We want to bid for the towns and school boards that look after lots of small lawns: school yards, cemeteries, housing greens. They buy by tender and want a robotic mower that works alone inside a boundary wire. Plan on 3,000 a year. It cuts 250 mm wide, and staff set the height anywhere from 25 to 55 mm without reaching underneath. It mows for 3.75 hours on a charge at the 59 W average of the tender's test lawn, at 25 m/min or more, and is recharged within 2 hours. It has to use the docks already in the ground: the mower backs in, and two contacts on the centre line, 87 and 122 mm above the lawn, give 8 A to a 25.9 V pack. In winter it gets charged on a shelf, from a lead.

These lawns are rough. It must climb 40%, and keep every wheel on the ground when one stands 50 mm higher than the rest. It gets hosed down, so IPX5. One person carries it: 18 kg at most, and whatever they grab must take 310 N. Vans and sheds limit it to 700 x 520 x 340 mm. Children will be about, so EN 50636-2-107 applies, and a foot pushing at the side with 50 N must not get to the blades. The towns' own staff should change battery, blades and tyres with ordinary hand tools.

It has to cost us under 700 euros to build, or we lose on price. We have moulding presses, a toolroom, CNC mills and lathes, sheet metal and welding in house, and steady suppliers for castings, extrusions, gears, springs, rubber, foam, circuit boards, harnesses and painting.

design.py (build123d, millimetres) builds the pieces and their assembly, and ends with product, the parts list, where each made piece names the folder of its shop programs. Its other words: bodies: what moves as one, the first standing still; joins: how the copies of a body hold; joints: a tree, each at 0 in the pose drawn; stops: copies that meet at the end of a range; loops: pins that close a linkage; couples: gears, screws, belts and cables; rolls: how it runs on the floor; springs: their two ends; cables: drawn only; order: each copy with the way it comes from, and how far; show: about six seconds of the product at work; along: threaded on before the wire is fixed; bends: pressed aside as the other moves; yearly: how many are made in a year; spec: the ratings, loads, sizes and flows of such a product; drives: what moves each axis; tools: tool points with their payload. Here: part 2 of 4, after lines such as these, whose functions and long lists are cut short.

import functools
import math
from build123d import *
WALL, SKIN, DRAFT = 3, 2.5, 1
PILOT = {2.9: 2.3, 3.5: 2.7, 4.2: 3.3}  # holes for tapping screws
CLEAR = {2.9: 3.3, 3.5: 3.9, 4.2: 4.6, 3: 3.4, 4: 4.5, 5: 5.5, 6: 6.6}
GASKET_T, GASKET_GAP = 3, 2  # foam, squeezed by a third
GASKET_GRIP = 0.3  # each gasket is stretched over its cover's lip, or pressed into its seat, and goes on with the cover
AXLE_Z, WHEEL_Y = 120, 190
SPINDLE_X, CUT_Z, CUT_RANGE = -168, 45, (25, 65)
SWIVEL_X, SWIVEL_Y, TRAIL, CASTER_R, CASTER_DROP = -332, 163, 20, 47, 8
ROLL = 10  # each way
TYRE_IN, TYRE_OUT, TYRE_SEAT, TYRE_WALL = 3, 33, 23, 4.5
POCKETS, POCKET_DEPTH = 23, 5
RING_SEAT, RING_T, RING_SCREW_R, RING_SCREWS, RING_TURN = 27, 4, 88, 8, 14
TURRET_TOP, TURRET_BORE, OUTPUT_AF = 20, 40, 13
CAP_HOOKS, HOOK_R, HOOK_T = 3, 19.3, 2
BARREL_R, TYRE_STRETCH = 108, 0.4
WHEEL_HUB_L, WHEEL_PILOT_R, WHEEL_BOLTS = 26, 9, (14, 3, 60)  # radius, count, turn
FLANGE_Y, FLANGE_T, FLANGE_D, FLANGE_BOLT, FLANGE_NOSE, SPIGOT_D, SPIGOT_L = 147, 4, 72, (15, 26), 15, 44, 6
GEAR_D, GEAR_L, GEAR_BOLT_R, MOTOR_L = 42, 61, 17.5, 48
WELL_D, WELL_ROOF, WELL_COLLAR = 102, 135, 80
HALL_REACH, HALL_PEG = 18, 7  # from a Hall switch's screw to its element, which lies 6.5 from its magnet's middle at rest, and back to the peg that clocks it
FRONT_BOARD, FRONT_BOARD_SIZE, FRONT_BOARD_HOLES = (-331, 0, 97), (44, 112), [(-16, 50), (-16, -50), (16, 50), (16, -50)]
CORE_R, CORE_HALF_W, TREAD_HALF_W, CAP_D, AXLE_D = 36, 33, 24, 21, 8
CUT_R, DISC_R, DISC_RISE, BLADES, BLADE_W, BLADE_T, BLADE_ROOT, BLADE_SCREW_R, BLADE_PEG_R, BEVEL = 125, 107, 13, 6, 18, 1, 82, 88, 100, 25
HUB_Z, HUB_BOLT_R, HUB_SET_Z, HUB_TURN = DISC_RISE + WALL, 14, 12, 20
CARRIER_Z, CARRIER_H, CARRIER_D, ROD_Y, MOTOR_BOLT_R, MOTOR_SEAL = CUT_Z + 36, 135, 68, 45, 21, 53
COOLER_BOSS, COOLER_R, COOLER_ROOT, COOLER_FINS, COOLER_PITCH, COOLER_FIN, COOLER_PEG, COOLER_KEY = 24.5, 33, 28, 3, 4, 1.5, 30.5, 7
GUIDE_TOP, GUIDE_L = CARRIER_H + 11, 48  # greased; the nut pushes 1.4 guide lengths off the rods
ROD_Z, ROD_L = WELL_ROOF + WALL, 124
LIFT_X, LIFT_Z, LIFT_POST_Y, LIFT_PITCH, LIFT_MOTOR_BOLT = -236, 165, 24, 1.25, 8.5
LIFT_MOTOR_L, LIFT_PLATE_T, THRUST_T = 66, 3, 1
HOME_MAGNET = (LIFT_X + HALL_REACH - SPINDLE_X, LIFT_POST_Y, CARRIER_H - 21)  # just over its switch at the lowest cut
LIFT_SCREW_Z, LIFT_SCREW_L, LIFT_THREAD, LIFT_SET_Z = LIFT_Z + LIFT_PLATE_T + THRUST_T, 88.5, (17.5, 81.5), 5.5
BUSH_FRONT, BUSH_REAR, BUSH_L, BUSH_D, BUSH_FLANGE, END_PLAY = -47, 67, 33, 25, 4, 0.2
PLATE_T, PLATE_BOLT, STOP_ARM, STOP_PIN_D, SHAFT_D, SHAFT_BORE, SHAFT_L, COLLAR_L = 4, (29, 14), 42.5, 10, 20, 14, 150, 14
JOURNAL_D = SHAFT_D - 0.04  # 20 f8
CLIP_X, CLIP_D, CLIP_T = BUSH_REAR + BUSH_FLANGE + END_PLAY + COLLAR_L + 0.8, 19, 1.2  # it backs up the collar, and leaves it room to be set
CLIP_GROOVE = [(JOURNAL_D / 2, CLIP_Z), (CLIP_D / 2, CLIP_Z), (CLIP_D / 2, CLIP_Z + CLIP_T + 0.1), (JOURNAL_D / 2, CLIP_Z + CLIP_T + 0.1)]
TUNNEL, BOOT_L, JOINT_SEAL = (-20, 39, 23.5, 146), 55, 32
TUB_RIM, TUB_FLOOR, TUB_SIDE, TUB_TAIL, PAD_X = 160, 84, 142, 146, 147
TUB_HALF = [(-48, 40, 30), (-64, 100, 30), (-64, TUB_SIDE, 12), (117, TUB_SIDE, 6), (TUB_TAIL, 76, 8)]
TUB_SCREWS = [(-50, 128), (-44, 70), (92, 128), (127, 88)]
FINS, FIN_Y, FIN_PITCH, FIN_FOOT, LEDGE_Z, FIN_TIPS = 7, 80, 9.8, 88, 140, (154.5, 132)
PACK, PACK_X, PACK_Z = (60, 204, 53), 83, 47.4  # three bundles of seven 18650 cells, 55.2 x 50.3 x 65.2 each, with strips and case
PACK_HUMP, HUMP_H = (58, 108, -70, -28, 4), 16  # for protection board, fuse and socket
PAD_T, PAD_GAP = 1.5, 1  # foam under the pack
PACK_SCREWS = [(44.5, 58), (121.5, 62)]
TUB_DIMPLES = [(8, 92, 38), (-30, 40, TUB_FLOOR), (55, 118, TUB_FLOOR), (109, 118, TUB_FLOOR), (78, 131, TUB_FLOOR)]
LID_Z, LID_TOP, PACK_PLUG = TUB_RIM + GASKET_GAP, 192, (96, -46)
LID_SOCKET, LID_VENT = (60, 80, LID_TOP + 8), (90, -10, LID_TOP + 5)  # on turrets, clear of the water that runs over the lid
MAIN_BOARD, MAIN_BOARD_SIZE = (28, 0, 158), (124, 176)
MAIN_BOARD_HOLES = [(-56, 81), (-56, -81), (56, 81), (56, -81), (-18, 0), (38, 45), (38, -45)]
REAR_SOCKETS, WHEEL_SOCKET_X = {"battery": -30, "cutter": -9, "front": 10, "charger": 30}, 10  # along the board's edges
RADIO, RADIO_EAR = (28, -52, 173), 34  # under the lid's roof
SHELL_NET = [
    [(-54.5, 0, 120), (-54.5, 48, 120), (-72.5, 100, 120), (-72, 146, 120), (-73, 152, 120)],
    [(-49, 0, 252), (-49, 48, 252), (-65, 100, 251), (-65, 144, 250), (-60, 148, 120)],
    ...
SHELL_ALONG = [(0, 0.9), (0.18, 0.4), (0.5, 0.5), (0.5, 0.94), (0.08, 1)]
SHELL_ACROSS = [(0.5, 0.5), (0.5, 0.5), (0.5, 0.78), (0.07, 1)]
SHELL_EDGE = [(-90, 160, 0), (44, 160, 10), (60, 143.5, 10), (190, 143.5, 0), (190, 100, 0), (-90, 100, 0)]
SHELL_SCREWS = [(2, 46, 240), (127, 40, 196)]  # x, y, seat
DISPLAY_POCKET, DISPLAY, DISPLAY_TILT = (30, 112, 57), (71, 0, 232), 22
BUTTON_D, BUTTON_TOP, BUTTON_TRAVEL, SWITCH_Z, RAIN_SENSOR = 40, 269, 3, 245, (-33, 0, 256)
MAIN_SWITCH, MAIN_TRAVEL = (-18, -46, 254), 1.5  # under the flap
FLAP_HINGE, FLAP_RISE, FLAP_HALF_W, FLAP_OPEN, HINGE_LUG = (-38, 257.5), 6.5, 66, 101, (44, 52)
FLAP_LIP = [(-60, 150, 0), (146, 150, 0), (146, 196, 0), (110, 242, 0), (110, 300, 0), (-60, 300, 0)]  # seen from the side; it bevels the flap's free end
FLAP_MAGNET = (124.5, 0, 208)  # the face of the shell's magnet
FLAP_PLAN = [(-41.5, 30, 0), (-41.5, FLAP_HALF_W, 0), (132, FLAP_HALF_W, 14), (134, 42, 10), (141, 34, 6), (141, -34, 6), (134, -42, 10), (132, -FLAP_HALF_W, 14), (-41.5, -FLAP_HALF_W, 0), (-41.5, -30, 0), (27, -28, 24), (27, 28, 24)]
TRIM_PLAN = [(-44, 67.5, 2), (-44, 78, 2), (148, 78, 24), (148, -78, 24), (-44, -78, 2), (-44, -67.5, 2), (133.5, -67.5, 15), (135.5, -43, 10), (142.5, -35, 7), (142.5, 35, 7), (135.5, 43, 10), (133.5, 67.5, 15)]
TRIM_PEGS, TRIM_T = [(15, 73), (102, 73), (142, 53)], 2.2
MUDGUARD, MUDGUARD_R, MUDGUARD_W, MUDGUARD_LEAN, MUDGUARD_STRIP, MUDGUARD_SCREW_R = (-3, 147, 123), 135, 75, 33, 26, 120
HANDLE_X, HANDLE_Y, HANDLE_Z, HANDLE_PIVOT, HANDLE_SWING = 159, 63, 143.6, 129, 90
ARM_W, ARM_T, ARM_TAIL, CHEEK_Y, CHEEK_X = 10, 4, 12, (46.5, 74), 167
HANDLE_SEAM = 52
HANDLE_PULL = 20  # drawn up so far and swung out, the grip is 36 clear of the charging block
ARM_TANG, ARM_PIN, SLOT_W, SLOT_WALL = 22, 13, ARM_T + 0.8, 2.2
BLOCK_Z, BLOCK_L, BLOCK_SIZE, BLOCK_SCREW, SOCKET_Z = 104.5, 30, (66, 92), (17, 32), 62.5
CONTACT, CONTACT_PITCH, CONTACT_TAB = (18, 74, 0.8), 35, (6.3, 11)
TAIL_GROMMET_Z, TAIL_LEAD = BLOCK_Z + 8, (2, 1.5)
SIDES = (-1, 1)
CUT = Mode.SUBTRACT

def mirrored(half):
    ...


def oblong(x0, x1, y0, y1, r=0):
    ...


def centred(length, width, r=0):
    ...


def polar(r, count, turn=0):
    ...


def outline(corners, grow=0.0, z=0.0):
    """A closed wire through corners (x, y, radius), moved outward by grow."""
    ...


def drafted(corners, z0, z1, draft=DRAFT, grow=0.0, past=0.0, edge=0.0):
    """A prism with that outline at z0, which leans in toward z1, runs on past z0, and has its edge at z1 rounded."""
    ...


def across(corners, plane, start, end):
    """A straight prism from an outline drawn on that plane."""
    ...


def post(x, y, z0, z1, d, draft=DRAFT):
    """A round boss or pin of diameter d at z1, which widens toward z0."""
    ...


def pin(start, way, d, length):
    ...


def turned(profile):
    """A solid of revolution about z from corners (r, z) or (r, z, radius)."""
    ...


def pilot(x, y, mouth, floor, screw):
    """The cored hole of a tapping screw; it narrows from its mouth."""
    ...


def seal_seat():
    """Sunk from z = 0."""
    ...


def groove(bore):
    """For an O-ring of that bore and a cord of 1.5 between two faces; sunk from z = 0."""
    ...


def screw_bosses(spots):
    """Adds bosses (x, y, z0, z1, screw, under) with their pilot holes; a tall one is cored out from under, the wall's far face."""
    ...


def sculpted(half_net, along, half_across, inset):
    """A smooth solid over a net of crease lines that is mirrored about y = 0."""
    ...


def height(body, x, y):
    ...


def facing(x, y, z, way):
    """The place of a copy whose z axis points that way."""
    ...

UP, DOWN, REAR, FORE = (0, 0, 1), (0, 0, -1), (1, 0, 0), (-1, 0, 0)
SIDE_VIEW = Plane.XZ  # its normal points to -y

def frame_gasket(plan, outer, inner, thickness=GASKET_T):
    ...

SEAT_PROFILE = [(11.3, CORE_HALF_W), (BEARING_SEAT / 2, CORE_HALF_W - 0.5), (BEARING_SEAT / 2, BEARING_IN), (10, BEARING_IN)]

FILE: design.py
def make_caster_core():
    """A hub with a ribbed web, which the tread encloses."""
    half = [(9.5, 0), (CORE_R, 0), (CORE_R - 0.1, 1.5), (14, 1.5), (13.4, CORE_HALF_W), *SEAT_PROFILE]
    with BuildPart() as core:
        add(turned(half))
        with PolarLocations(0, 6):
            add(drafted(oblong(12, CORE_R - 1, -1.3, 1.3), 1, TREAD_HALF_W - 8))
        mirror(about=Plane.XY)
    return core.part


def tread_body():
    flank = [(12.5, TREAD_HALF_W, 0), (CASTER_R - 2.6, TREAD_HALF_W - 0.5, 6)]
    return turned(flank + [(CASTER_R + 1, 0, 90)] + [(r, -z, corner) for r, z, corner in flank[::-1]])


def make_caster_tread():
    with BuildPart() as tread:
        add(tread_body())
        add(make_caster_core(), mode=CUT)
    return tread.part


# ---- Cutter and height drive

def make_disc():
    t = BLADE_T
    with BuildPart() as disc:
        add(turned([(5.1, DISC_RISE), (21, DISC_RISE), (21.3, DISC_RISE - 5), (24, DISC_RISE - 5), (24.5, DISC_RISE), (52, DISC_RISE), (80, t), (DISC_R, t), (DISC_R - 0.1, t + WALL), (80.6, t + WALL), (52.6, HUB_Z), (5.1, HUB_Z)]))
        add([post(x, y, t + 1, t + 7.5, 9.5) for x, y in polar(BLADE_SCREW_R, BLADES)] + [post(x, y, t + 1, -2, 3, 0) for x, y in polar(BLADE_PEG_R, BLADES)])
        add([post(x, y, 0, t + 9, 5, 0) for x, y in polar(BLADE_SCREW_R, BLADES)] + [post(x, y, 0, HUB_Z + 1, CLEAR[4], 0) for x, y in polar(HUB_BOLT_R, 4, HUB_TURN)], mode=CUT)
    return disc.part


def make_blade_ring():
    with BuildPart() as ring:
        add(turned([(80, BLADE_T), (DISC_R, BLADE_T), (DISC_R - 0.3, -3), (80.8, -3)]))
        with BuildSketch():  # seats of the blades
            with PolarLocations(BLADE_ROOT + 13, BLADES):
                Rectangle(34, BLADE_W + 0.4)
        extrude(amount=BLADE_T, mode=CUT)
        with PolarLocations(BLADE_SCREW_R, BLADES):
            Hole(CLEAR[4] / 2)
        with PolarLocations(BLADE_PEG_R, BLADES):
            Hole(1.7)
    return ring.part


BLADE_TIP = round(math.sqrt(CUT_R ** 2 - (BLADE_W / 2) ** 2), 1)
BLADE_PLAN = [(BLADE_ROOT, -BLADE_W / 2, 1.5), (BLADE_TIP, -BLADE_W / 2, 0.6), (BLADE_TIP - 3.5, 0, 10), (BLADE_TIP, BLADE_W / 2, 0.6), (BLADE_ROOT, BLADE_W / 2, 1.5)]
BLADE_LAND = 0.1


def make_blade():
    """Along x from the spindle; both long edges are bevelled, as the disc turns either way."""
    run = (BLADE_T - BLADE_LAND) / math.tan(math.radians(BEVEL))
    with BuildPart() as blade:
        add(drafted(BLADE_PLAN, 0, BLADE_T, 0))
        add([across([(s * BLADE_W / 2, BLADE_LAND, 0), (s * BLADE_W / 2, BLADE_T, 0), (s * (BLADE_W / 2 - run), BLADE_T, 0)], Plane.YZ, 0, CUT_R) for s in SIDES], mode=CUT)
        with Locations((BLADE_SCREW_R, 0)):
            Hole(CLEAR[4] / 2)
        with Locations((BLADE_PEG_R, 0)):
            Hole(1.6)
    return blade.part


HUB_PROFILE = [(0, -5), (4.6, -5), (5, -4.6), (5, 0), (20.5, 0), (21, 0.5), (21, 6.5), (20.5, 7), (10, 7), (10, 16.5), (9.5, 17), (0, 17)]
HUB_BORE, HUB_SEAT = 15, -0.8  # a screw from that seat draws the bore's floor onto the shaft's end; the set screw drives


def make_hub():
    with BuildPart() as hub:
        add(turned(HUB_PROFILE))
        add([post(0, 0, 17 - HUB_BORE, 18, 8, 0), post(0, 0, -6, HUB_SEAT, 7.5, 0), post(0, 0, -6, 3, CLEAR[4], 0), pin((0, 0, HUB_SET_Z), REAR, 4, 11)] + [post(x, y, -1, 8, 4, 0) for x, y in polar(HUB_BOLT_R, 4, 45)], mode=CUT)
    return hub.part


def make_hub_plate():
    with BuildPart() as plate:
        Cylinder(20, 2, align=(Align.CENTER, Align.CENTER, Align.MIN))
        Hole(5.2)
        with PolarLocations(HUB_BOLT_R, 4, 45):
            Hole(CLEAR[4] / 2)
    return plate.part


GUIDE_BORE, NUT_BORE = 8.2, 14


def carrier_cup(inset=0.0):
    return post(0, 0, CARRIER_H + inset, inset, CARRIER_D - 2 * inset, 0.5)


def make_carrier():
    top, nut, (x, y, z) = CARRIER_H, LIFT_X - SPINDLE_X, HOME_MAGNET
    with BuildPart() as carrier:
        add(carrier_cup())
        add(drafted(mirrored([(nut - 10.5, 10, 8), (x - 2, y + 8, 8), (-8, ROD_Y + 8, 10), (10, ROD_Y + 8, 10), (39, 20, 24)]), top - WALL, top, 0))
        add([post(0, s * ROD_Y, top - 1, end, 13, 0.6) for s in SIDES for end in (GUIDE_TOP, GUIDE_TOP - GUIDE_L)] + [post(nut, 0, top - 1, GUIDE_TOP, 19), post(x, y, top - 1, z, 9.5)])
        add([drafted(oblong(-1.2, 1.2, s * 33, s * (ROD_Y - 5)), top - 1, GUIDE_TOP - GUIDE_L + 2, 0.5) for s in SIDES])
        gusset = across([(nut + 12, top - 1, 0), (-32.5, top - 1, 0), (-32.5, top - 24, 0)], SIDE_VIEW, -10, 10)
        add([drafted(oblong(nut, -30, s * 7 - 1.3, s * 7 + 1.3), top, top - 25) & gusset for s in SIDES])
        add([post(0, s * COOLER_PEG, 1, -2.5, 2.8, 0) for s in SIDES])  # they take the motor's torque from the cooler
        holes = [carrier_cup(WALL), post(0, 0, -1, 4, 2 * COOLER_BOSS + 0.2, 0), post(nut, 0, top - 4, top + 12, NUT_BORE, 0), post(x, y, z - 1, z + 3, 6.1, 0), post(x, y, top + 1, z + 5, 5), Pos(0, 0, WALL) * groove(MOTOR_SEAL)]
        add(holes + [post(0, s * ROD_Y, GUIDE_TOP - GUIDE_L - 1, GUIDE_TOP + 1, GUIDE_BORE, 0) for s in SIDES], mode=CUT)
    return carrier.part


COOLER_FOOT = -WALL - COOLER_FINS * COOLER_PITCH
COOLER_PROFILE = [(11.1, WALL), (COOLER_BOSS - 0.5, WALL), (COOLER_BOSS, WALL - 0.5), (COOLER_BOSS, 0), (COOLER_R, 0), (COOLER_R, COOLER_FOOT), (COOLER_ROOT - 2, COOLER_FOOT), (COOLER_ROOT - 2, -WALL), (11.1, -WALL)]
COOLER_GROOVES = [(COOLER_FOOT + k * COOLER_PITCH + COOLER_FIN, COOLER_FOOT + (k + 1) * COOLER_PITCH) for k in range(COOLER_FINS)]
SET_WAY, SET_Z = (math.cos(math.radians(HUB_TURN - 45)), math.sin(math.radians(HUB_TURN - 45)), 0), CUT_Z + HUB_Z + HUB_SET_Z - CARRIER_Z


def make_motor_cooler():
    """The cutter motor stands on its boss; its 140 cm2 lie in the wind of the disc, and shed about 0.7 W/K."""
    with BuildPart() as cooler:
        add(turned(COOLER_PROFILE))
        add([turned(oblong(COOLER_ROOT, COOLER_R + 1, *grooves)) for grooves in COOLER_GROOVES], mode=CUT)
        with PolarLocations(MOTOR_BOLT_R, 4, 45):
            Hole(CLEAR[4] / 2)
        add([post(0, s * COOLER_PEG, 1, -WALL - 1, 3, 0) for s in SIDES], mode=CUT)
        add(pin(Vector(SET_WAY) * 24 + Vector(0, 0, SET_Z), SET_WAY, COOLER_KEY, 10), mode=CUT)  # the way of the hub's set screw and its key
    return cooler.part


def cutter_bellows_section():
    """The outer and the inner line (r, z), from the carrier's foot to the well's roof."""
    top, low, high = WELL_ROOF - CARRIER_Z, CARRIER_D / 2 - 0.5, WELL_COLLAR / 2 - 0.5
    folds = [(46.5 if k % 2 else 39, 7 + (top - 16) * k / 8) for k in range(1, 8)]
    inner = [(low, 0), (low, 7), *folds, (high, top - 9), (high, top)]
    return [(r + 2, z) for r, z in inner], inner


def make_cutter_bellows():
    outer, inner = cutter_bellows_section()
    with BuildPart() as bellows:
        add(turned([(r, z, 1.2 * (7 < z < inner[-2][1])) for r, z in outer + inner[::-1]]))
    return bellows.part


ROD_PROFILE = [(0, 0), (3.4, 0), (4, 0.6), (4, ROD_L - 0.6), (3.4, ROD_L), (0, ROD_L)]


def make_guide_rod():
    with BuildPart() as rod:
        add(turned(ROD_PROFILE))
    return rod.part


def make_lift_plate():
    with BuildPart() as plate:
        with BuildSketch():
            add(Face(outline(mirrored([(-13, 12, 6), (-12, LIFT_POST_Y + 7, 5), (6, LIFT_POST_Y + 7, 5), (13, 12, 6)]))))
        extrude(amount=LIFT_PLATE_T)
        Hole(3.6)
        with Locations(*[(0, s * LIFT_MOTOR_BOLT) for s in SIDES]):
            Hole(CLEAR[3] / 2)
        with Locations(*[(0, s * LIFT_POST_Y) for s in SIDES]):
            Hole(CLEAR[3.5] / 2)
        with Locations(*[(-HALL_PEG, s * LIFT_POST_Y) for s in SIDES]):
            Hole(1.6)
    return plate.part


LIFT_SCREW_PROFILE = [(0, 0), (5.4, 0), (5.4, 1.2), (7, 2), (7, 14.5), (3.1, 14.5), (3.1, LIFT_THREAD[0]), (4, LIFT_THREAD[0]), (4, LIFT_THREAD[1] - 0.8), (3.2, LIFT_THREAD[1]), (3, LIFT_THREAD[1]), (3, LIFT_SCREW_L - 0.4), (2.6, LIFT_SCREW_L), (0, LIFT_SCREW_L)]
LIFT_SCREW_BORE = 11.5  # the hub stands on a thrust washer, and the motor's shaft ends 1 short of the floor


def make_lift_screw():  # M8, self-locking
    with BuildPart() as screw:
        add(turned(LIFT_SCREW_PROFILE))
        add([post(0, 0, -1, LIFT_SCREW_BORE, 4, 0), pin((0, 0, LIFT_SET_Z), REAR, 3, 8)], mode=CUT)
    return screw.part


LIFT_NUT_PROFILE = [(4, -2), (9, -2), (9, 0), (7.04, 0), (7.04, 13.4), (6.4, 14), (4, 14)]


def make_lift_nut():  # knurled
    with BuildPart() as nut:
        add(turned(LIFT_NUT_PROFILE))
    return nut.part


# ---- Articulation

SHAFT_PROFILE = [(SHAFT_BORE / 2 + 0.8, 0), (JOURNAL_D / 2 - 0.5, 0), (JOURNAL_D / 2, 0.5), *CLIP_GROOVE, (JOURNAL_D / 2, SHAFT_L - 1), (JOURNAL_D / 2 - 0.6, SHAFT_L),
                 (SHAFT_BORE / 2 + 0.8, SHAFT_L), (SHAFT_BORE / 2, SHAFT_L - 0.8), (SHAFT_BORE / 2, 0.8)]  # turned from drawn tube, its bore chamfered for the cables


def make_joint_shaft():
    with BuildPart() as shaft:
        add(turned(SHAFT_PROFILE))
    return shaft.part


def make_joint_flange():
    """x is the mower's z; the tail carries the stop pin."""
    y, z = PLATE_BOLT
    with BuildPart() as flange:
        with BuildSketch():
            add(Face(outline(mirrored([(-STOP_ARM - 8, 11, 8), (-z - 16, 13, 6), (-z - 9, y + 9, 7), (z + 9, y + 9, 7)]))))
        extrude(amount=PLATE_T)
        Hole(SHAFT_D / 2 + 0.1)
        with GridLocations(2 * z, 2 * y, 2, 2):
            Hole(CLEAR[5] / 2)
        with Locations((-STOP_ARM, 0)):
            Hole(STOP_PIN_D / 2)
    return flange.part


BUSH_PROFILE = [(SHAFT_D / 2 + 1.22, -BUSH_FLANGE), (15.5, -BUSH_FLANGE), (15.5, 0), (BUSH_D / 2 + 0.04, 0), (BUSH_D / 2 + 0.04, BUSH_L - 1), (BUSH_D / 2 - 0.5, BUSH_L),
                (SHAFT_D / 2 + 0.06, BUSH_L), (SHAFT_D / 2 + 0.06, 2 - BUSH_FLANGE), (SHAFT_D / 2 + 1.22, 2 - BUSH_FLANGE)]  # the recess takes an O-ring 20 x 1.5


def make_joint_bush():
    with BuildPart() as bush:
        add(turned(BUSH_PROFILE))
    return bush.part


def boot_section():
    """The outer and the inner line (r, z); the cuffs grip the ends of the bushes."""
    cuff = BUSH_D / 2 - 0.6
    inner = [(cuff, 0), (cuff, 5), *((18 if k % 2 else 14, 5 + (BOOT_L - 10) * k / 10) for k in range(1, 10)), (cuff, BOOT_L - 5), (cuff, BOOT_L)]
    return [(r + 2.2, z) for r, z in inner], inner


def make_joint_boot():
    outer, inner = boot_section()
    with BuildPart() as boot:
        add(turned(outer + inner[::-1]))
    return boot.part


# ---- Rear unit

PACK_PLAN = oblong(PACK_X - PACK[0] / 2, PACK_X + PACK[0] / 2, -PACK[1] / 2, PACK[1] / 2, 5)
PACK_ROOF, HUMP_ROOF, COVER_FLOOR = PACK_Z + PACK[2], PACK_Z + PACK[2] + HUMP_H + 0.3, PACK_Z - PAD_GAP
FLANGE_BOLTS = [(a * FLANGE_BOLT[0], b * FLANGE_BOLT[1]) for a in SIDES for b in SIDES]
BLOCK_SEATS = [facing(PAD_X, s * BLOCK_SCREW[1], BLOCK_Z + BLOCK_SCREW[0], REAR) for s in SIDES]


@functools.cache
def tub_body(inset=0.0):
    x0, x1, y, roof = TUNNEL
    with BuildPart() as body:
        add(drafted(mirrored(TUB_HALF), TUB_RIM, TUB_FLOOR + inset, grow=-inset, past=inset, edge=3.6 - inset))
        for s in SIDES:  # bulges under the drives
            add(drafted(oblong(-21, 38, s * 25.5, s * 104, 5), TUB_FLOOR + 4, 38 + inset, 1.5, -inset))
            add(drafted(oblong(-36, 41, s * 97, s * 136, 6), TUB_FLOOR + 4, 66 + inset, 1.5, -inset))
        add(drafted([(127, -49, 6), (TUB_TAIL, -49, 0), (TUB_TAIL, 49, 0), (127, 49, 6)], TUB_RIM, 57 + inset, grow=-inset))
        add(drafted(oblong(x0, x1, -y, y, 2), TUB_FLOOR, roof + inset, 0.5, inset, 1), mode=CUT)
        add([drafted(PACK_PLAN, TUB_FLOOR, PACK_ROOF + inset, 1, 0.8 + inset, 1), drafted(oblong(*PACK_HUMP), PACK_ROOF - 1, HUMP_ROOF + inset, 1, 1 + inset)], mode=CUT)
    return body.part


def tub_side_cores(side):
    """The spigot's bore with its lead-in, and blind holes for the flange's screws."""
    r = SPIGOT_D / 2 + 0.1
    cores = [turned([(0, 1), (r + 0.5, 1), (r + 0.5, 0), (r, -1), (r, -13), (0, -13)])] + [post(x, y, 1, -10.2, PILOT[4.2], 0) for x, y in FLANGE_BOLTS]
    return [facing(0, side * FLANGE_Y, AXLE_Z, (0, side, 0)) * core for core in cores]


def tub_front_cores(bore):
    return [pin((BUSH_FRONT - 1, 0, AXLE_Z), REAR, bore, BUSH_REAR - BUSH_FRONT + 3), pin((BUSH_FRONT, 0, AXLE_Z), FORE, 33, 60)]


def tub_rear_cores():
    spots = [(s * BLOCK_SCREW[1], BLOCK_Z + BLOCK_SCREW[0], CLEAR[4.2]) for s in SIDES] + [(0, TAIL_GROMMET_Z, 14)]
    return [pin((PAD_X + 1, y, z), FORE, d, 8) for y, z, d in spots] + [seat * seal_seat() for seat in BLOCK_SEATS]


def cheek_pockets(side):
    """They hollow a cheek from below, on either side of its slot. The pivot's nut slides up a channel, which keeps it from turning, to a ledge."""
    (inner, outer), front, rear, channel = (y + s * SKIN for y, s in zip(CHEEK_Y, (1, -1))), TUB_TAIL - WALL - 1, CHEEK_X - SKIN, HANDLE_X - 4
    near, far = (HANDLE_Y + s * (SLOT_W / 2 + SLOT_WALL) for s in SIDES)
    rooms = [(front, rear, inner, outer, HANDLE_PIVOT - ARM_TAIL - 4), (front, channel - 1.6, inner, near, LEDGE_Z), (front, rear, far, outer, LEDGE_Z - 2),
             (channel, HANDLE_X + 4, inner, near, HANDLE_PIVOT + 4.2), (channel, HANDLE_X + 4, inner, near - 1.6, LEDGE_Z - 1),
             (HANDLE_X - ARM_W / 2 - 0.5, rear, HANDLE_Y - SLOT_W / 2 - 0.1, HANDLE_Y + SLOT_W / 2 + 0.1, HANDLE_PIVOT - ARM_TAIL - 1)]
    return [drafted(oblong(x0, x1, side * y0, side * y1), FIN_FOOT - 1, top, 0.5) for x0, x1, y0, y1, top in rooms]


def cheek(side):
    """It carries one arm of the handle, whose tail is stowed below the slot; the shelf in the slot stops the arm at both ends of the swing."""
    y, shelf = side * HANDLE_Y, HANDLE_PIVOT + ARM_W / 2
    slot = lambda z0, z1, x: Plane.YZ * drafted(oblong(y - SLOT_W / 2, y + SLOT_W / 2, z0, z1), HANDLE_X, x, 0.5, past=10)
    body = Plane.YZ * drafted(oblong(side * CHEEK_Y[0], side * CHEEK_Y[1], FIN_FOOT, LEDGE_Z + 2.7), TUB_TAIL - WALL, CHEEK_X + 1, 0.5)
    body &= across([(100, 0, 0), (CHEEK_X, 0, 0), (CHEEK_X, LEDGE_Z + WALL, 5.5), (100, LEDGE_Z + WALL, 0)], SIDE_VIEW, -80, 80)
    opening = across([(TUB_TAIL, 0, 0), (170, 0, 0), (170, 150, 0), (HANDLE_X - ARM_W / 2, 150, 0), (HANDLE_X - ARM_W / 2, shelf, 0), (TUB_TAIL, shelf, 0)], SIDE_VIEW, -80, 80)
    opening += across(oblong(TUB_TAIL + 1, 170, shelf + WALL, LEDGE_Z), SIDE_VIEW, -80, 80)
    return body.cut(slot(HANDLE_PIVOT - ARM_TAIL - 1.2, 149, TUB_TAIL) & opening, *cheek_pockets(side))


def pivot_holes():
    """(start, way, diameter, length), through all four walls of a cheek."""
    return [((HANDLE_X, s * CHEEK_Y[1], HANDLE_PIVOT), (0, -s, 0), 4.2, 30) for s in SIDES]


def make_tub(drilled=True):
    floor, roof = TUB_FLOOR + WALL, PACK_ROOF + WALL
    tail = Plane.YZ  # fins are drawn across the tail, and lean in toward the rear
    ledge = mirrored([(110, TUB_SIDE - 2, 0), (FIN_TIPS[1], TUB_SIDE - 1.5, 2), (FIN_TIPS[0] + 1, FIN_Y, 0), (FIN_TIPS[0] + 1, CHEEK_Y[1] - 1, 0), (150, CHEEK_Y[1] - 1, 0)])
    stop_y = STOP_ARM * math.sin(math.radians(ROLL)) + STOP_PIN_D / 2
    fins = [(FIN_Y + k * FIN_PITCH, FIN_TIPS[0] + (FIN_TIPS[1] - FIN_TIPS[0]) * k / (FINS - 1)) for k in range(FINS)]
    seats = [facing(0, s * FLANGE_Y, AXLE_Z, (0, s, 0)) for s in SIDES]
    with BuildPart() as tub:
        add(tub_body())
        # finned guards under a ledge, and the handle's cheeks
        add(drafted(ledge, LEDGE_Z, LEDGE_Z + WALL, 0))
        add([tail * drafted(oblong(s * y - 1.5, s * y + 1.5, FIN_FOOT, LEDGE_Z + 1.5), tip - 20, tip, 1.5) for s in SIDES for y, tip in fins])
        add([cheek(s) for s in SIDES])
        # collars and bosses of the wheel flanges, and the flat pad of the charging block
        add([seat * post(0, 0, -8, 0, SPIGOT_D + 7).fuse(*(post(x, y, -8, 0, 9.6) for x, y in FLANGE_BOLTS)) for seat in seats])
        add(across(oblong(-CHEEK_Y[0] - 1, CHEEK_Y[0] + 1, 57.5, LEDGE_Z + 1), tail, TUB_TAIL - 3, PAD_X))
        add(tub_body(WALL), mode=CUT)
        ribs = [drafted(oblong(BUSH_REAR - 3.4, BUSH_REAR + 0.3, -22.5, 22.5), roof - 1, AXLE_Z + 18, 0.5)]  # wall of the rear bush
        for s in SIDES:
            ribs.append(drafted(oblong(65, 101, s * 118 - 2.2, s * 118 + 2.2), floor - 1, 60, 1.5))  # skid
            ribs += [drafted(oblong(129, TUB_TAIL - 3, s * y - 1.2, s * y + 1.2), 58, 50, 2) for y in (21, 41)]
            stop = [oblong(-44, -33, s * (stop_y - 0.15), s * (stop_y + 3.2)), *(oblong(x - 1.3, x + 1.3, s * (stop_y + 1), s * (stop_y + 14)) for x in (-42, -35))]
            ribs += [drafted(plan, floor - 1, AXLE_Z - STOP_ARM - 4, 0.8) for plan in stop]  # roll stop, with two buttresses
            for x in (-FLANGE_BOLT[1], FLANGE_BOLT[1]):  # ribs close the holes of the flange's screws
                ribs.append(drafted(oblong(x - 3.6, x + 3.6, s * (FLANGE_Y - 12.6), s * (TUB_SIDE - 1.6)), floor - 1, AXLE_Z + FLANGE_BOLT[0] + 4, 0.5))
        for x, y in mirrored(PACK_SCREWS):
            ribs += [post(x, y, floor - 1, TUB_FLOOR + 16, 8.6), drafted(oblong(x, x + math.copysign(7, PACK_X - x), y - 1.8, y + 1.8), floor - 1, TUB_FLOOR + 15.5)]
        add(ribs + [post(x, y, z + 1, z + 8, 9.4) for x, y, z in mirrored(TUB_DIMPLES)])
        holes = tub_side_cores(1) + tub_side_cores(-1) + tub_front_cores(BUSH_D - (not drilled)) + tub_rear_cores() + [post(*PACK_PLUG, HUMP_ROOF - 1, HUMP_ROOF + WALL + 1, 12.6, 0)]
        holes += [post(x, y, z - 1, z + 5, 4.4) for x, y, z in mirrored(TUB_DIMPLES)]
        holes += [post(x, y, TUB_FLOOR - 1, floor + 1, CLEAR[4.2], 0) for x, y in mirrored(TUB_SCREWS)] + [pilot(x, y, TUB_FLOOR, TUB_FLOOR + 13.5, 4.2) for x, y in mirrored(PACK_SCREWS)]
        add(holes + [Pos(x, y, floor) * seal_seat() for x, y in mirrored(TUB_SCREWS)] + [pin(*hole) for hole in pivot_holes() if drilled], mode=CUT)
        # posts of the main board stand on the tunnel, the battery's roof or the floor
        feet = [(MAIN_BOARD[0] + x, y, TUNNEL[3] if y == 0 else HUMP_ROOF if PACK_HUMP[2] < y < PACK_HUMP[3] else PACK_ROOF if x > 0 else TUB_FLOOR) for x, y in MAIN_BOARD_HOLES]
        screw_bosses([(x, y, z + WALL, MAIN_BOARD[2], 3.5, z if y else None) for x, y, z in feet])
    return tub.part


def lid_domes(inset=0.0):
    """The roof, wide enough for the wheel motors' plugs and the bends of their leads, and its two turrets."""
    turrets = [post(x, y, LID_TOP - SKIN - inset + 1, z - inset, d - 2 * inset, 2) for (x, y, z), d in ((LID_SOCKET, 30), (LID_VENT, 21))]
    return [drafted(oblong(-37, 119, -118, 118, 14), LID_Z + 1, LID_TOP - inset, 2, -inset, 2 * inset, 5 - inset), *turrets]


def make_lid():
    plan = mirrored(TUB_HALF)
    with BuildPart() as lid:
        add(drafted(plan, LID_Z, LID_Z + SKIN, 2, 0.4))
        add(lid_domes())
        add(lid_domes(SKIN) + [post(x, y, z - 4, z + 1, d, 0) for (x, y, z), d in ((LID_SOCKET, 16.2), (LID_VENT, 12))], mode=CUT)
        add(drafted(plan, LID_Z, TUB_RIM - 4, 2, -3.5).cut(drafted(plan, LID_Z, TUB_RIM - 5, -2, -5.6, 1)))  # locating lip
        posts = [(x, y, LID_Z, TUB_FLOOR + WALL, 4.2, LID_Z + SKIN) for x, y in TUB_SCREWS]
        posts += [(x, y, foot, seat - SKIN, 4.2, foot - SKIN) for (x, y, seat), foot in zip(SHELL_SCREWS, (LID_TOP, LID_Z + SKIN))]
        screw_bosses(mirrored(posts) + [(RADIO[0] + s * RADIO_EAR, RADIO[1], LID_TOP - SKIN, RADIO[2] + 2, 2.9, None) for s in SIDES])
    return lid.part


def make_lid_gasket():
    return frame_gasket(mirrored(TUB_HALF), 0.5, -3.5 - GASKET_GRIP)


def battery_cup(inset=0.0):
    return drafted(PACK_PLAN, TUB_FLOOR - GASKET_GAP, COVER_FLOOR - SKIN + inset, 1, 3.7 - inset, inset, 3 - inset)

def make_battery_cover():
    top, front, rear = TUB_FLOOR - GASKET_GAP, PACK_X - 39.5, PACK_X + 39.5
    with BuildPart() as cover:
        add(battery_cup())
        add(drafted(oblong(front, rear, -PACK[1] / 2 - 8, PACK[1] / 2 + 8, 3), top, top - WALL, 0))
        add([post(x, y, top - WALL, TUB_FLOOR, 7.6, 0) for x, y in mirrored(PACK_SCREWS)] + [post(x, y, top - WALL, top, 11, 0) for x, y in mirrored(PACK_SCREWS)])
        add(drafted(PACK_PLAN, top - 1, top + 1.3, 2, 6.4).cut(drafted(PACK_PLAN, top - 1, top + 2, -2, 4.5, 1)))  # seat of the gasket
        # ribs, and a rim that is open at the screws
        add([drafted(oblong(front + 1, rear - 1, y - 1, y + 1), top - 1, PACK_Z + 3, 0.5) for y in (-100, -84, -35, 0, 35, 84, 100)])
        for x, (_, y) in zip((front + 1.3, rear - 1.3), PACK_SCREWS):
            add([drafted(oblong(x - 1, x + 1, *ends), top - 1, PACK_Z + 3, 0.5) for ends in ((-101, -y - 7), (7 - y, y - 7), (y + 7, 101))])
            add([drafted(oblong(x, PACK_X, a * y + b * 8 - 1, a * y + b * 8 + 1), top - 1, PACK_Z + 3, 0.5) for a in SIDES for b in SIDES])
        add([battery_cup(SKIN)] + [post(x, y, top - 4, TUB_FLOOR + 1, CLEAR[4.2], 0) for x, y in mirrored(PACK_SCREWS)], mode=CUT)
    return cover.part


def make_battery_gasket():
    return frame_gasket(PACK_PLAN, 4.5 + GASKET_GRIP, 1.2)


def make_battery_pad():
    return frame_gasket(PACK_PLAN, 0.55 + GASKET_GRIP, -4, PAD_T)


@functools.cache
def shell_body(inset=0.0):
    return sculpted(SHELL_NET, SHELL_ALONG, SHELL_ACROSS, inset)


DISPLAY_PLANE = Plane(Location(DISPLAY, (0, DISPLAY_TILT, 0)))
MUDGUARD_SCREWS = [(MUDGUARD[0] + MUDGUARD_SCREW_R * math.sin(a := math.radians(MUDGUARD_LEAN + s * MUDGUARD_STRIP)), MUDGUARD[2] + MUDGUARD_SCREW_R * math.cos(a)) for s in SIDES]


def shell_hollows(inset=0.0):
    """The handle's recess, the display's pocket, and the wells of stop button, main switch, screws and magnet."""
    x0, x1, y = DISPLAY_POCKET
    pocket = drafted(oblong(x0, x1, -y, y, 4), 270, 200, 1, inset).split(DISPLAY_PLANE.offset(-inset))
    wells = [post(x, y, 275, seat - inset, 10 + 2 * inset) for x, y, seat in mirrored(SHELL_SCREWS)] + [post(*FLAP_MAGNET[:2], 275, FLAP_MAGNET[2] - inset, 10.6 + 2 * inset)]
    return [drafted(oblong(150.3, 200, -71.5, 71.5, 3), 143, 210, -0.8, inset, 30), pocket, post(0, 0, 275, SWITCH_Z - inset, BUTTON_D + 2 + 2 * inset), post(*MAIN_SWITCH[:2], 275, MAIN_SWITCH[2] - inset, 15 + 2 * inset), *wells]


def shell_side_cores(side):
    cores = [pin((x, side * (MUDGUARD[1] + 1), z), (0, -side, 0), CLEAR[3.5], 10) for x, z in MUDGUARD_SCREWS]
    return cores + [pin((FLAP_HINGE[0], side * (HINGE_LUG[0] - 1), FLAP_HINGE[1]), (0, side, 0), 2.92, 150)]


def make_shell():
    x, z = FLAP_HINGE
    with BuildPart() as shell:
        add(shell_body().cut(*shell_hollows()))
        for s in SIDES:
            add([facing(x_, s * MUDGUARD[1], z_, (0, s, 0)) * post(0, 0, -4.2, 0, 9) for x_, z_ in MUDGUARD_SCREWS])
            add(across([(x - 3.2, z - 6, 0), (x - 2.9, z + 2.9, 2.8), (x + 2.9, z + 2.9, 2.8), (x + 3.2, z - 6, 0)], SIDE_VIEW, s * HINGE_LUG[0], s * HINGE_LUG[1]))
        add(post(*RAIN_SENSOR[:2], RAIN_SENSOR[2] - 4, RAIN_SENSOR[2], 14))
        add(shell_body(SKIN).cut(*shell_hollows(SKIN)), mode=CUT)
        add(Pos(*FLAP_MAGNET) * post(0, 0, -1, -4.5, 9.5))
        holes = [across(SHELL_EDGE, SIDE_VIEW, -200, 200), post(0, 0, SWITCH_Z - 4, SWITCH_Z + 1, 16.2, 0), post(*RAIN_SENSOR[:2], 245, 260, 8.1, 0), post(DISPLAY[0], 30, DISPLAY[2] - 8, DISPLAY[2] + 6, 12, 0)]
        holes += [Pos(*MAIN_SWITCH) * post(0, 0, -4, 1, 12.2, 0)]
        holes += [post(x_, y_, seat - 4, seat + 1, CLEAR[4.2], 0) for x_, y_, seat in mirrored(SHELL_SCREWS)] + [post(x_, y_, 185, 270, 3.3, 0) for x_, y_ in mirrored(TRIM_PEGS)]
        holes += [Pos(*FLAP_MAGNET) * post(0, 0, -3, 1, 6.1, 0)] + [post(x_, y_, 205, 250, 3.5, 0) for x_, y_ in mirrored([(0, 15), (DISPLAY_POCKET[1] - 3.5, 25)])]  # magnet's seat, drains
        add(holes + shell_side_cores(1) + shell_side_cores(-1), mode=CUT)
    return shell.part


def flap_cores():
    return [pin((FLAP_HINGE[0], s * 35.5, FLAP_HINGE[1]), (0, s, 0), 3.25, 100) for s in SIDES]


@functools.cache
def flap_body(inset=0.0):
    return shell_body(inset - FLAP_RISE) & drafted(FLAP_PLAN, 180, 275, 0.5, 0.3 - inset) & across([(x - 1.27 * inset, z, r) for x, z, r in FLAP_LIP], SIDE_VIEW, -80, 80)


def make_flap():
    x, z = FLAP_HINGE
    with BuildPart() as flap:
        add(flap_body())
        add(flap_body(SKIN), mode=CUT)
        add(shell_body(-0.1), mode=CUT)
        add(across(oblong(x - 6, x + 8, z - 10, z), SIDE_VIEW, -70, 70), mode=CUT)  # room for the knuckles to roll
        add([pin((x, s * 31, z), (0, s, 0), 6, FLAP_HALF_W - 32) for s in SIDES])
        add([drafted(oblong(x - 6, x + 4.2, s * (HINGE_LUG[0] - 0.3), s * (HINGE_LUG[1] + 0.3)), 245, 270, 0) for s in SIDES] + flap_cores(), mode=CUT)
        seat = Pos(*FLAP_MAGNET) * Pos(0, 0, 0.5)  # its magnet hangs just over the shell's
        add(seat * post(0, 0, 25, 0, 9, 0.6) & flap_body(1))
        add([seat * post(0, 0, -1, 3, 6.1, 0), seat * post(0, 0, 2, 25, 4.6, 0.6) & flap_body(SKIN + 0.2)], mode=CUT)
        grip = height(flap_body(), 137, 0)
        add([post(137, y, grip - 1.8, grip + 1.5, 1.6, 5) for y in range(-20, 21, 5)])
    return flap.part


TRIM_HEAD = 1


def make_trim():
    with BuildPart() as trim:
        add(shell_body(-TRIM_T) & drafted(TRIM_PLAN, 180, 275, 0))
        add(shell_body(-0.05), mode=CUT)
        for x, y in mirrored(TRIM_PEGS):
            top = height(shell_body(-TRIM_T), x, y)
            add(post(x, y, top - 7, top - 1, 3.1, -0.7))  # peg
            add(Pos(x, y, top) * turned([(0, -5), (2.4, -5), (2.3, TRIM_HEAD, 0.6), (0, TRIM_HEAD)]) - shell_body(-1))  # its head
    return trim.part


BUTTON_L = BUTTON_TOP - SWITCH_Z - BUTTON_TRAVEL


def make_stop_button():
    """z = 0 is its crown; the skirt lands on the shell, which takes the blow off the switch."""
    r = BUTTON_D / 2
    with BuildPart() as button:
        add(turned([(0, 0), (r - 0.3, -1, 3.5), (r, -BUTTON_L), (r - 1.9, -BUTTON_L), (r - 2.3, -3.2, 1.5), (6, -2.8), (5.9, -11), (4.14, -11), (4.04, -2.6), (0, -2.5)]))
    return button.part


def mudguard_body(inset=0.0):
    """Round its centre line, which is y; y = 0 is the seat on the shell."""
    r = MUDGUARD_R - inset
    with BuildPart() as body:
        with BuildSketch():
            add(Face(outline([(0, -1, 0), (r, -1, 0), (r, 44, 280 - inset), (r - 6.5, MUDGUARD_W + 1, 0), (0, MUDGUARD_W + 1, 0)])))
        revolve(axis=Axis.Y)
    return body.part


MUDGUARD_LUGS = [(s * MUDGUARD_SCREW_R * math.sin(math.radians(MUDGUARD_STRIP)), MUDGUARD_SCREW_R * math.cos(math.radians(MUDGUARD_STRIP))) for s in SIDES]


def mudguard_cores():
    """The screw hole of each lug, and a pocket over it."""
    holes = [pin((x, -1, z), (0, 1, 0), PILOT[3.5], 9) for x, z in MUDGUARD_LUGS]
    return holes + [across(oblong(x - 1.8, x + 1.8, z + 3.8, z + 12.5, 1), SIDE_VIEW, -4.8, 1) for x, z in MUDGUARD_LUGS]


def make_mudguard():
    with BuildPart() as guard:
        add(mudguard_body() & drafted([(-110, 3, 20), (110, 3, 20), (110, MUDGUARD_W, 38), (-110, MUDGUARD_W, 38)], 40, 140, 0.5))
        for x, z in MUDGUARD_LUGS:
            strip = x * MUDGUARD_R / MUDGUARD_SCREW_R
            add(mudguard_body(-1.8) & drafted([(strip - 9, 0, 0), (strip + 9, 0, 0), (strip + 7, 61, 6), (strip - 7, 61, 6)], 100, 140, 0.5))
        add(mudguard_body(SKIN), mode=CUT)
        for x, z in MUDGUARD_LUGS:
            lug = across([(x - 3.7, z - 3.7, 3.5), (x + 3.7, z - 3.7, 3.5), (x + 4.2, 140, 0), (x - 4.2, 140, 0)], SIDE_VIEW, -12, 0)
            add(lug & drafted(oblong(x - 9, x + 9, -9, 7.4), 140, 90) & mudguard_body(1))  # with its screw, it stays 3.6 clear of the tyre
        add(mudguard_cores(), mode=CUT)
    return guard.part


HANDLE_OPENING = [(-56.5, -1, 0), (-56, 19.5, 5), (56, 19.5, 5), (56.5, -1, 0)]


def make_handle(drilled=True):
    with BuildPart() as handle:
        add(drafted(centred(14.4, 141, 3.6), 0, 38, 0.5, edge=3))
        add([across(HANDLE_OPENING, Plane.YZ, -9, 9), drafted(centred(8.6, 114.6, 2), -1, 35, 0.5)], mode=CUT)
        add([drafted(oblong(-9, 9, s * HANDLE_SEAM - 0.5, s * HANDLE_SEAM + 0.5), 18, 40, 0) - drafted(centred(13.7, 141), 0, 37.6, 0.5, edge=2.7) for s in SIDES], mode=CUT)
        for s in SIDES:  # sockets of the arms, cored on above them
            add([Pos(0, s * HANDLE_Y) * drafted(centred(ARM_W + 0.1, ARM_T + 0.1), ARM_TANG, -1, -0.5), Pos(0, s * (HANDLE_Y + 0.4)) * drafted(centred(7.6, 7.4), -1, 35, 0.5)], mode=CUT)
        if drilled:
            add(pin((0, -80, ARM_PIN), (0, 1, 0), 4, 160), mode=CUT)
    return handle.part


def make_handle_arm():
    """Along x from the pivot's screw, which runs in its slot."""
    foot = HANDLE_Z - HANDLE_PIVOT
    with BuildPart() as arm:
        with BuildSketch():
            add(Face(outline(oblong(-HANDLE_PULL - ARM_TAIL, foot + ARM_TANG, -ARM_W / 2, ARM_W / 2, 2))))
            with Locations((-HANDLE_PULL / 2, 0)):
                SlotCenterToCenter(HANDLE_PULL, 4.2, mode=CUT)
        extrude(amount=ARM_T)
        with Locations((foot + ARM_PIN, 0)):
            Hole(2)
    return arm.part


def block_body(inset=0.0):
    return drafted(centred(*BLOCK_SIZE, 6), 0, BLOCK_L - inset, 1.5, -inset, inset, 3.6 - inset)


def make_charging_block():
    """z points to the rear from the tub's pad, x up."""
    socket, h, (w, length, t) = SOCKET_Z - BLOCK_Z, BLOCK_SIZE[0] / 2, CONTACT
    slot = CONTACT_TAB[0] / 2 + 0.15
    with BuildPart() as block:
        add(block_body())
        add([post(socket, 0, 0, 17, 14), drafted(oblong(socket, 2 - h, -4.6, 4.6), 0, 16)])
        add([drafted(oblong(50 - BLOCK_Z, 2 - h, y - 1.2, y + 1.2), 0, 24, 1) for y in (-41, -21, 21, 41)])
        add([block_body(WALL), post(socket, 0, 13, 18, 10.1, 0), post(socket, 0, -1, 14.2, 10.1, 0.6), drafted(oblong(socket, 5 - h, -2.4, 2.4), -1, 13)], mode=CUT)
        add([post(x, y, BLOCK_L - 1, 0, 9, 0.5) for x, y in mirrored([BLOCK_SCREW])])
        add([hole for x, y in mirrored([BLOCK_SCREW]) for hole in (pilot(x, y, 0, 15, 4.2), post(x, y, BLOCK_L + 1, 17, 4.4))], mode=CUT)
        for s in SIDES:
            x = s * CONTACT_PITCH / 2
            add(drafted(oblong(x - w / 2 - 0.3, x + w / 2 + 0.3, -length / 2 - 2.3, length / 2 + 2.3, 4), BLOCK_L + 1, BLOCK_L - 0.6, 0), mode=CUT)
            for y in (-length / 2 - 1.5 * t, length / 2 + 1.5 * t):
                add(drafted(oblong(x - slot, x + slot, y - t / 2 - 0.15, y + t / 2 + 0.15), BLOCK_L - 5, BLOCK_L, 0), mode=CUT)
                add(drafted(oblong(x - slot, x + slot, y - math.copysign(1.5 * t, y), y), BLOCK_L - 1.6, BLOCK_L, 0), mode=CUT)
    return block.part


def make_charging_plate():
    """Its tabs are blades 6.3 x 0.8 to DIN 46244, for push-on terminals."""
    (w, length, t), (tab_w, tab_l) = CONTACT, CONTACT_TAB
    a, b = length / 2 + t, length / 2 + 2 * t
    with BuildPart() as plate:
        add(drafted(centred(w, length, 3.5), 0, t, 0))
        add(across([(-b, -t - tab_l, 0), (-b, t, 2 * t), (b, t, 2 * t), (b, -t - tab_l, 0), (a, -t - tab_l, 0), (a, 0, t), (-a, 0, t), (-a, -t - tab_l, 0)], Plane.YZ, -tab_w / 2, tab_w / 2))
    return plate.part


# ---- Drive wheels; z points outward along the axle

def make_tyre():
    pocket = [(-13, 16, 0), (-8.5, 0, 8), (8.5, 0, 8), (13, 16, 0)]
    middle, r = (TYRE_IN + TYRE_OUT) / 2, AXLE_Z
    with BuildPart() as tyre:
        add(turned([(82, TYRE_SEAT), (BARREL_R - TYRE_STRETCH, TYRE_SEAT, 3), (BARREL_R + 0.35 - TYRE_STRETCH, TYRE_IN), (r - 0.3, TYRE_IN), (r, middle), (r - 0.3, TYRE_OUT - 1.5), (r - 7, TYRE_OUT), (103, TYRE_OUT, 3), (99.5, TYRE_SEAT + TYRE_WALL), (82, TYRE_SEAT + TYRE_WALL)]))
        for s in SIDES:  # staggered pockets from either side
            cutter = across([(y, middle + s * (z + 0.6), corner) for y, z, corner in pocket], Plane.YZ, r - POCKET_DEPTH, r + 1)
            add([Rot(0, 0, 360 / POCKETS * (k + s / 4)) * cutter for k in range(POCKETS)], mode=CUT)
        with PolarLocations(RING_SCREW_R, RING_SCREWS):
            Hole(3.6)
    return tyre.part


def rim_section(half_wall=False):
    """The rim's dish, as (r, z); with half_wall, the line along the middle of its wall."""
    if half_wall:
        return [(0, 1.5), (23, 1.5), (65, -6.5), (66, -9.5), (74.5, -9.5), (76.5, TYRE_SEAT - 1.5), (BARREL_R - 1.5, TYRE_SEAT - 1.5), (BARREL_R - 1.5, 0)]
    outer = [(WHEEL_PILOT_R + 0.05, 3), (TURRET_BORE / 2 - 0.2, 3), (TURRET_BORE / 2, TURRET_TOP - 2.9), (TURRET_BORE / 2, TURRET_TOP), (22.6, TURRET_TOP), (23, 3), (66, -5), (67, -8), (73, -8), (75, RING_SEAT), (77.6, RING_SEAT), (77.8, TYRE_SEAT), (BARREL_R, TYRE_SEAT, 3), (BARREL_R + 0.4, 0), (BARREL_R, -TYRE_SEAT, 1)]
    return outer + [(BARREL_R - 2.6, -TYRE_SEAT), (BARREL_R - 3.1, TYRE_SEAT - WALL), (77.8, TYRE_SEAT - WALL), (76, -11), (64.6, -11), (63.8, -7.7), (22.7, 0), (WHEEL_PILOT_R + 0.05, 0)]


def hook_windows():
    """The core reaches through them to form the hooks of the cap."""
    return [Rot(0, 0, 360 / CAP_HOOKS * k) * drafted(oblong(16.8, TURRET_BORE / 2 + 0.1, -3.3, 3.3), TURRET_TOP - HOOK_T, -1, -0.5) for k in range(CAP_HOOKS)]


def make_rim():
    with BuildPart() as rim:
        add(turned(rim_section()))
        add(turned([(20.5, 0.5), (23.1, 0.5), (22.9, -19), (20.7, -19)]))
        rib = drafted(oblong(21.5, 64, -1.2, 1.2), 2, -22, 0.5) & across([(0, 1.5, 0), (23, 1.5, 0), (64, -6.3, 0), (64, -10, 0), (0, -23, 0)], SIDE_VIEW, -3, 3)
        add([Rot(0, 0, 60 * k + 30) * rib for k in range(6)])
        add([post(x, y, RING_SEAT, 12, 6.6, -0.5) for x, y in polar(RING_SCREW_R, RING_SCREWS)])
        inner = polar(RING_SCREW_R, RING_SCREWS, 180 / RING_SCREWS)
        add([post(x, y, TYRE_SEAT - 1, -TYRE_SEAT, 9.5, 0.5) for x, y in inner] + [post(x, y, -TYRE_SEAT, -RING_SEAT, 6.8, 0.5) for x, y in inner])
        add([Rot(0, 0, 360 / RING_SCREWS * (k + 0.5)) * drafted(oblong(RING_SCREW_R + 3.5, BARREL_R - 1.8, -1.3, 1.3), TYRE_SEAT - 1, -TYRE_SEAT, 0.5) for k in range(RING_SCREWS)])
        holes = [pilot(x, y, RING_SEAT, 11, 2.9) for x, y in polar(RING_SCREW_R, RING_SCREWS)]
        holes += [pilot(x, y, -RING_SEAT, -14, 2.9) for x, y in inner] + [post(x, y, TYRE_SEAT + 1, -12, 5, 0.5) for x, y in inner]
        add(holes + [post(x, y, -1, 4, CLEAR[5], 0) for x, y in polar(*WHEEL_BOLTS)], mode=CUT)
        hook = across([(HOOK_R, TURRET_TOP - HOOK_T, 0), (HOOK_R, TURRET_TOP - 1, 0), (HOOK_R + 0.8, TURRET_TOP, 0), (21, TURRET_TOP, 0), (21, TURRET_TOP - HOOK_T, 0)], SIDE_VIEW, -3, 3)
        add([Rot(0, 0, 360 / CAP_HOOKS * k) * hook for k in range(CAP_HOOKS)])
        add(hook_windows(), mode=CUT)
    return rim.part


WHEEL_HUB_PROFILE = [(0, -WHEEL_HUB_L), (10, -WHEEL_HUB_L), (10.5, 0.5 - WHEEL_HUB_L), (10.5, -7), (18.5, -7), (19, -6.5), (19, 0), (WHEEL_PILOT_R, 0), (WHEEL_PILOT_R, 2.6), (WHEEL_PILOT_R - 0.4, 3), (0, 3)]
WHEEL_HUB_AF = OUTPUT_AF + 0.15


def make_wheel_hub():
    """The wheel's screw clamps it onto the shoulder of the gearbox's shaft, metal on metal."""
    with BuildPart() as hub:
        add(turned(WHEEL_HUB_PROFILE))
        add(drafted(hexagon(WHEEL_HUB_AF), -WHEEL_HUB_L - 1, 4, 0), mode=CUT)
        with PolarLocations(*WHEEL_BOLTS):
            Hole(2.5)
    return hub.part


def make_wheel_ring():
    with BuildPart() as ring:
        add(turned([(76, 0), (98.5, 0), (98.3, RING_T + 0.6, 1), (95, RING_T + 0.6), (94.4, RING_T - 0.4), (81.6, RING_T - 0.4), (81, RING_T + 0.4), (76.4, RING_T + 0.4, 1.5)]))
        with Locations((0, 0, RING_T - 0.4)):
            with PolarLocations(RING_SCREW_R, RING_SCREWS):
                CounterBoreHole(CLEAR[2.9] / 2, 3.4, RING_T - 2.4)
    return ring.part


def make_wheel_cap():
    """Its bead snaps 0.5 behind the rim's hooks; 45 degrees let it be prised off."""
    r, neck = TURRET_BORE / 2, HOOK_R - 0.1
    with BuildPart() as cap:
        add(turned([(0, 7), (r + 1.3, 7, 2), (r + 1.5, 0), (neck, 0), (neck, -HOOK_T), (neck + 0.6, -HOOK_T - 0.6), (neck + 0.58, -HOOK_T - 1.2), (neck - 0.4, -8), (neck - 1.5, -8), (neck - 1.7, 4.8), (0, 4.8)]))
    return cap.part


FLANGE_PROFILE = [(11, -SPIGOT_L), (SPIGOT_D / 2 - 0.6, -SPIGOT_L), (SPIGOT_D / 2, 1 - SPIGOT_L), (SPIGOT_D / 2, -3.8), (SPIGOT_D / 2 - 1.1, -3.8), (SPIGOT_D / 2 - 1.1, -1.8), (SPIGOT_D / 2, -1.8), (SPIGOT_D / 2, 0),
                  (FLANGE_D / 2, 0), (FLANGE_D / 2, FLANGE_T - 0.5), (FLANGE_D / 2 - 0.5, FLANGE_T), (24, FLANGE_T), (24, FLANGE_NOSE - 1), (23, FLANGE_NOSE), (12.5, FLANGE_NOSE), (12, FLANGE_NOSE - 0.5), (12, FLANGE_T), (11, FLANGE_T)]


def make_wheel_flange():
    with BuildPart() as flange:
        add(turned(FLANGE_PROFILE))
        with Locations(*FLANGE_BOLTS):
            Hole(CLEAR[4.2] / 2)
        with PolarLocations(GEAR_BOLT_R, 4):
            Hole(CLEAR[4] / 2)
    return flange.part


# ---- Boards

def bare_board(size, holes, d, pegs=()):
    with BuildPart() as board:
        with BuildSketch():
            Rectangle(*size)
            with Locations(*holes):
                Circle(d / 2, mode=CUT)
            for peg in pegs:
                with Locations(peg):
                    Circle(1.5, mode=CUT)
        extrude(amount=1.6)
    return board.part


def make_main_board():
    """The sockets' pegs are those of Mini-Fit and Micro-Fit headers."""
    rear, side = (length / 2 - 6.6 for length in MAIN_BOARD_SIZE)
    pegs = [(rear, REAR_SOCKETS[name] + along) for name, along in (("battery", -4.2), ("battery", 4.2), ("cutter", -6.3), ("cutter", 6.3), ("charger", 0))]
    pegs += [(rear + 2, REAR_SOCKETS["front"])] + mirrored([(WHEEL_SOCKET_X + s * 6.3, side) for s in SIDES])
    return bare_board(MAIN_BOARD_SIZE, MAIN_BOARD_HOLES, 3.7, pegs)


def make_front_board():
    return bare_board(FRONT_BOARD_SIZE, FRONT_BOARD_HOLES, 3.2)


# ---- Bought parts, to their catalogue sizes

def hexagon(af):
    return [(x, y, 0) for x, y in polar(af / math.sqrt(3), 6)]


def round_part(profile, *hollows):
    with BuildPart() as part:
        add(turned(profile))
        if hollows:
            add(list(hollows), mode=CUT)
    return part.part


def ring(bore, d, z0, z1):
    return round_part([(bore / 2, z0), (d / 2, z0), (d / 2, z1), (bore / 2, z1)])


def races(bore, shoulder, d, width):
    """The inner and the outer ring of a ball bearing."""
    return ring(bore, shoulder, 0, width), round_part([(shoulder / 2 + 0.2, 0), (d / 2 - 0.3, 0), (d / 2, 0.3), (d / 2, width - 0.3), (d / 2 - 0.3, width), (shoulder / 2 + 0.2, width)])


def shaft_collar():  # DIN 705 A, 20
    r = SHAFT_D / 2 + 0.02
    return round_part([(r, 0), (15.5, 0), (16, 0.5), (16, COLLAR_L - 0.5), (15.5, COLLAR_L), (r + 0.5, COLLAR_L), (r, COLLAR_L - 0.5)], pin((0, 0, COLLAR_L / 2), REAR, 6, 17))


def tapping_screw(d, length):
    r, h = 0.95 * d, 0.83 * d
    return round_part([(0, -length), (0.1 * d, -length), (d / 2, 0.8 * d - length), (d / 2, 0), (r, 0), (r, 0.58 * h), (0.63 * d, h), (0, h)], drafted(hexagon(0.65 * d), 0.4 * h, h + 1, 0))


def button_screw(d, length):  # ISO 7380
    r, h = 0.95 * d, 0.55 * d
    return round_part([(0, -length), (d / 2, -length), (d / 2, 0), (r, 0), (r, 0.2 * h), (0.75 * r, 0.75 * h), (0.45 * r, h), (0, h)], drafted(hexagon(0.62 * d), 0.3 * h, h + 1, 0))


def cap_screw(d, length):  # ISO 4762
    return round_part([(0, -length), (d / 2, -length), (d / 2, 0), (0.875 * d, 0), (0.875 * d, d), (0, d)], drafted(hexagon(0.75 * d), 0.4 * d, d + 1, 0))


def set_screw(d, length):  # ISO 4026
    return round_part([(0, -length), (0.38 * d, -length), (d / 2, 0.12 * d - length), (d / 2, 0), (0, 0)], drafted(hexagon(d / 2), -2, 1, 0))


def charging_socket():
    with BuildPart() as socket:
        add(turned([(0, -9), (5, -9), (5, 0), (7.5, 0), (7.5, 1.5), (4.5, 1.5), (4.5, -2), (0, -2)]))
        add([post(0, s * 1.8, -3, 6, 1.5, 0) for s in SIDES])
    return socket.part


def battery():
    with BuildPart() as pack:
        add([drafted(PACK_PLAN, PACK_Z, PACK_ROOF, 0), drafted(oblong(*PACK_HUMP), PACK_ROOF, PACK_ROOF + HUMP_H, 0)])
        add([post(*PACK_PLUG, HUMP_ROOF - 1.8, HUMP_ROOF, 17, 0), post(*PACK_PLUG, HUMP_ROOF - 11.5, HUMP_ROOF, 9.7, 0)], mode=CUT)
    return pack.part


def lid_socket():
    """M12 to IEC 61076-2-101, in a panel hole for M16; z = 0 is the panel's top."""
    return round_part([(0, -10), (8, -10), (8, 0), (10, 0), (10, 3), (6, 3), (6, 12), (0, 12)])


def battery_plug():
    """z = 0 is the panel's underside."""
    return round_part([(0, -11), (4, -11), (4.75, -9.5), (4.75, -1.5), (7.5, -1.5), (7.5, 0), (6, 0), (6, 9), (0, 9)])


def nut(d, af, h):
    with BuildPart() as part:
        add(drafted(hexagon(af), 0, h, 0))
        Hole(d / 2)
    return part.part


def rivet(d, grip):
    return round_part([(0, -grip - 0.6 * d), (0.6 * d, -grip - 0.45 * d), (0.87 * d, -grip), (d / 2, -grip), (d / 2, 0), (0.87 * d, 0), (0.6 * d, 0.45 * d), (0, 0.6 * d)])


def e_clip():  # DIN 6799, groove 9
    return round_part([(4.5, 0), (9.25, 0), (9.25, 1.1), (4.5, 1.1)], drafted([(0, -3.8, 0), (10, -5.5, 0), (10, 5.5, 0), (0, 3.8, 0)], -1, 2, 0))


def retaining_ring():  # DIN 471, 20 x 1.2
    r = CLIP_D / 2
    return round_part([(r, 0), (r + 2.6, 0), (r + 2.6, CLIP_T), (r, CLIP_T)], drafted(oblong(0, 15, -2.5, 2.5), -1, 3, 0))


def o_ring(bore, cord):
    with BuildPart() as part:
        Torus((bore + cord) / 2, cord / 2)
    return part.part


def grommet(hole, wall, leads):
    """It closes round each of its leads (x, y, diameter)."""
    r = hole / 2
    return round_part([(0, -1.4), (r - 0.4, -1.4), (r + 0.7, -0.3), (r + 0.7, 0), (r, 0), (r, wall), (r + 1.2, wall), (r + 1.2, wall + 1.2), (0, wall + 1.2)], *(post(x, y, -2, wall + 2, d + 0.1, 0) for x, y, d in leads))


def block(corners, z0, z1, *hollows):
    with BuildPart() as part:
        add(drafted(corners, z0, z1, 0))
        if hollows:
            add(list(hollows), mode=CUT)
    return part.part


def gear_case():
    """From the gearbox's face; the wheel is toward +z."""
    r = GEAR_D / 2
    profile = [(7.6, 2), (10.95, 2), (10.95, 0), (r, 0), (r, -GEAR_L), (5, -GEAR_L), (5, 3 - GEAR_L), (17, 3 - GEAR_L), (17, -13), (7.6, -13)]
    return round_part(profile, *(post(x, y, -11, 1, 4, 0) for x, y in polar(GEAR_BOLT_R, 4)))


OUTPUT_L = WHEEL_Y - FLANGE_Y + SPIGOT_L
